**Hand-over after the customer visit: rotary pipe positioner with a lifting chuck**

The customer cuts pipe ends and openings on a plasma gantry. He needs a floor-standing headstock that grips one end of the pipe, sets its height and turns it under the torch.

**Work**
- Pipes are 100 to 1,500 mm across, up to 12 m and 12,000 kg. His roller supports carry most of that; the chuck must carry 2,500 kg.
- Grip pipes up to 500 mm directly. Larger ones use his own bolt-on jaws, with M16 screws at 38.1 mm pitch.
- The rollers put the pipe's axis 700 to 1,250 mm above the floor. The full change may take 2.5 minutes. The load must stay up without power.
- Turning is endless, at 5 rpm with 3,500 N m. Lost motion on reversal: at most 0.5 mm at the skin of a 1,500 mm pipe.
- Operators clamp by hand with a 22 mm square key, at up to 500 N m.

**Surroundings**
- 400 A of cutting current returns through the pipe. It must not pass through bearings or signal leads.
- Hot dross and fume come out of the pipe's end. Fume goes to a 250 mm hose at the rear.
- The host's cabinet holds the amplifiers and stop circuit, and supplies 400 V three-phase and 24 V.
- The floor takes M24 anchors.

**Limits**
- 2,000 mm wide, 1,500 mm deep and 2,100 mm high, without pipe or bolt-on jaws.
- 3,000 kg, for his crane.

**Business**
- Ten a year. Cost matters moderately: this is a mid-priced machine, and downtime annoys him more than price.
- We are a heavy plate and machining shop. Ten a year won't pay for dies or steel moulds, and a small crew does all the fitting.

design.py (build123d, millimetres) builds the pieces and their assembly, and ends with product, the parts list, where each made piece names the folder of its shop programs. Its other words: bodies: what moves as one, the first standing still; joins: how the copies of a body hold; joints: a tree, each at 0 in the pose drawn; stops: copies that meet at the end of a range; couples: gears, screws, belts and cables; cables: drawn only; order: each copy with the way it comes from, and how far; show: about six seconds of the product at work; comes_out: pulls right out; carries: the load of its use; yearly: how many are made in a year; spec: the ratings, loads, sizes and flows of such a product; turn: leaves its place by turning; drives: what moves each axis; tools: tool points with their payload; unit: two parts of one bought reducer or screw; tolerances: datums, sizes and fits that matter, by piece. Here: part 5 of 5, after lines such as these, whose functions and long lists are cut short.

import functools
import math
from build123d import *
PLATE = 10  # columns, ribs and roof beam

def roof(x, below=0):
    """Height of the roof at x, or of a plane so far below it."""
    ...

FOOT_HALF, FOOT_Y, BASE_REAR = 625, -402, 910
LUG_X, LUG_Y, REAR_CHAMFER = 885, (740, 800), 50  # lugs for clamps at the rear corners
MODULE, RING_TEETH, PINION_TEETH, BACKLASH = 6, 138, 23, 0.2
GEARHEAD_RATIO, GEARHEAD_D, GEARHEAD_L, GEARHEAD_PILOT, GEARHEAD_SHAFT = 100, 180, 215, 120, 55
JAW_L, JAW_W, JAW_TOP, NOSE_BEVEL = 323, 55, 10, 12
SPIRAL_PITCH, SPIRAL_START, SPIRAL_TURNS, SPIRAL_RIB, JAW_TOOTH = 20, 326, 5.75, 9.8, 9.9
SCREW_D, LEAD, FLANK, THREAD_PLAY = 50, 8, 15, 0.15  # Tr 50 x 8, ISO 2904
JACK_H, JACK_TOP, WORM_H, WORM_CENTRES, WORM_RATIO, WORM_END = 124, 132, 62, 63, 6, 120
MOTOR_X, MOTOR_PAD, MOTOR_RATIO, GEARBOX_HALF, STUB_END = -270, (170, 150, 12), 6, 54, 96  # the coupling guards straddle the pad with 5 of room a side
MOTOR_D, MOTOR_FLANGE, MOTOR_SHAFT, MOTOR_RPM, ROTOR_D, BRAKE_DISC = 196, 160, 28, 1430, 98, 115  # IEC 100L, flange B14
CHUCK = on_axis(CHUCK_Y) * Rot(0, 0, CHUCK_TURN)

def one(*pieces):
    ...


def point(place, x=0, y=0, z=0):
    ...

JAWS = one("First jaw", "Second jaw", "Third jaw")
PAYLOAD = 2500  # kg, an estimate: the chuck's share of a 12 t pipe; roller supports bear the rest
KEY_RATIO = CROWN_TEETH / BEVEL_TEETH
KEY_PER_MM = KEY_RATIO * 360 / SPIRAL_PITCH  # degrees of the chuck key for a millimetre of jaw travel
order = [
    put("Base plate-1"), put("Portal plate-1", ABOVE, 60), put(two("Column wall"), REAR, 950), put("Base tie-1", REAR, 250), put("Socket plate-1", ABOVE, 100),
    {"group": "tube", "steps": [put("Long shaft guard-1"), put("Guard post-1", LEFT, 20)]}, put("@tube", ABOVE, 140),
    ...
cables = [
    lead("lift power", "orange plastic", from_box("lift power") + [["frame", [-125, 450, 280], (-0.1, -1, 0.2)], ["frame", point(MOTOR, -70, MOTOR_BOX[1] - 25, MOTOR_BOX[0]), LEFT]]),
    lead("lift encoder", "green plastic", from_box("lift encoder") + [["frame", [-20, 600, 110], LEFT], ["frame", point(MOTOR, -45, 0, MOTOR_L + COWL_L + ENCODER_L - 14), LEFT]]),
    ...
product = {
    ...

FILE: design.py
    "couples": [
        *[{"follows": body, "drive": "lift", "ratio": -360 / LEAD, "between": [f"Lift screw-{k}", f"Lift nut-{k}"]} for k, body in enumerate(("right screw", "left screw"), 1)],
        {"follows": "cross shaft", "drive": "right screw", "ratio": WORM_RATIO, "between": one("Jack worm", "Jack wheel"), "unit": True},
        {"follows": "lift rotor", "drive": "cross shaft", "ratio": MOTOR_RATIO, "between": one("Lift rotor", "Gearbox wheel"), "unit": True},
        {"follows": "pinion", "drive": "turn", "ratio": -RING_TEETH / PINION_TEETH, "between": one("Drive pinion", "Slewing gear ring")},
        {"follows": "planet carrier", "drive": "pinion", "ratio": GEARHEAD_RATIO ** 0.5, "between": one("Gearhead carrier", "Gearhead output"), "unit": True},
        {"follows": "servo rotor", "drive": "planet carrier", "ratio": GEARHEAD_RATIO ** 0.5, "between": one("Gearhead sun", "Gearhead carrier"), "unit": True},
        {"follows": "scroll", "drive": "key 1", "ratio": -1 / KEY_RATIO, "between": one("Scroll", "Key pinion")},
        *[{"follows": f"key {k}", "drive": "scroll", "ratio": -KEY_RATIO, "between": [f"Key pinion-{k}", "Scroll-1"]} for k in (2, 3)],
        *[{"follows": f"jaw {k}", "drive": "scroll", "ratio": -SPIRAL_PITCH / 360, "between": [jaw, "Scroll-1"]} for k, jaw in enumerate(JAWS, 1)],
    ],
    "drives": [
        {"joint": "lift", "by": one("Lift motor", "Lift rotor"), "rated": 40000, "peak": 60000, "speed": round(MOTOR_RPM / 60 / MOTOR_RATIO / WORM_RATIO * LEAD, 1), "brake": True},
        {"joint": "turn", "by": one("Servo", "Servo rotor"), "rated": 3500, "peak": 6000, "speed": 3000 * 6 / GEARHEAD_RATIO * PINION_TEETH / RING_TEETH, "brake": True},
    ],
    "tools": [{"on": "Chuck body-1", "at": point(CHUCK, z=JAW_TOP), "payload_kg": PAYLOAD}],
    "carries": [{"on": one("Chuck body"), "newtons": round(PAYLOAD * 9.81)}],
    "tolerances": {"together": [["Carriage plate", "Bearing plate"]]},  # their two dowel holes
    "cables": cables,
    "order": order,
    "show": [
        {"move": {"lift": 450}, "seconds": 1.5},
        {"move": {"key 1": 110 * KEY_PER_MM}, "seconds": 1},
        {"move": {"turn": 360}, "seconds": 2.5, "steady": True},
        {"move": {"lift": 0, "key 1": 0}, "seconds": 1.5},
    ],
    "spec": {
        "grams": 2350000,
        "size": [2 * LUG_X, BASE_REAR - FOOT_Y, round(roof(0, -PLATE))],
        "volts": 400, "watts": 4700,
        "loads": [{"joint": "turn", "newton_metres": 3500}, {"joint": "key 1", "newton_metres": 500}],  # 500 N m on the key grips with 60 to 85 kN, as the scroll's grease is old or fresh
    },
}
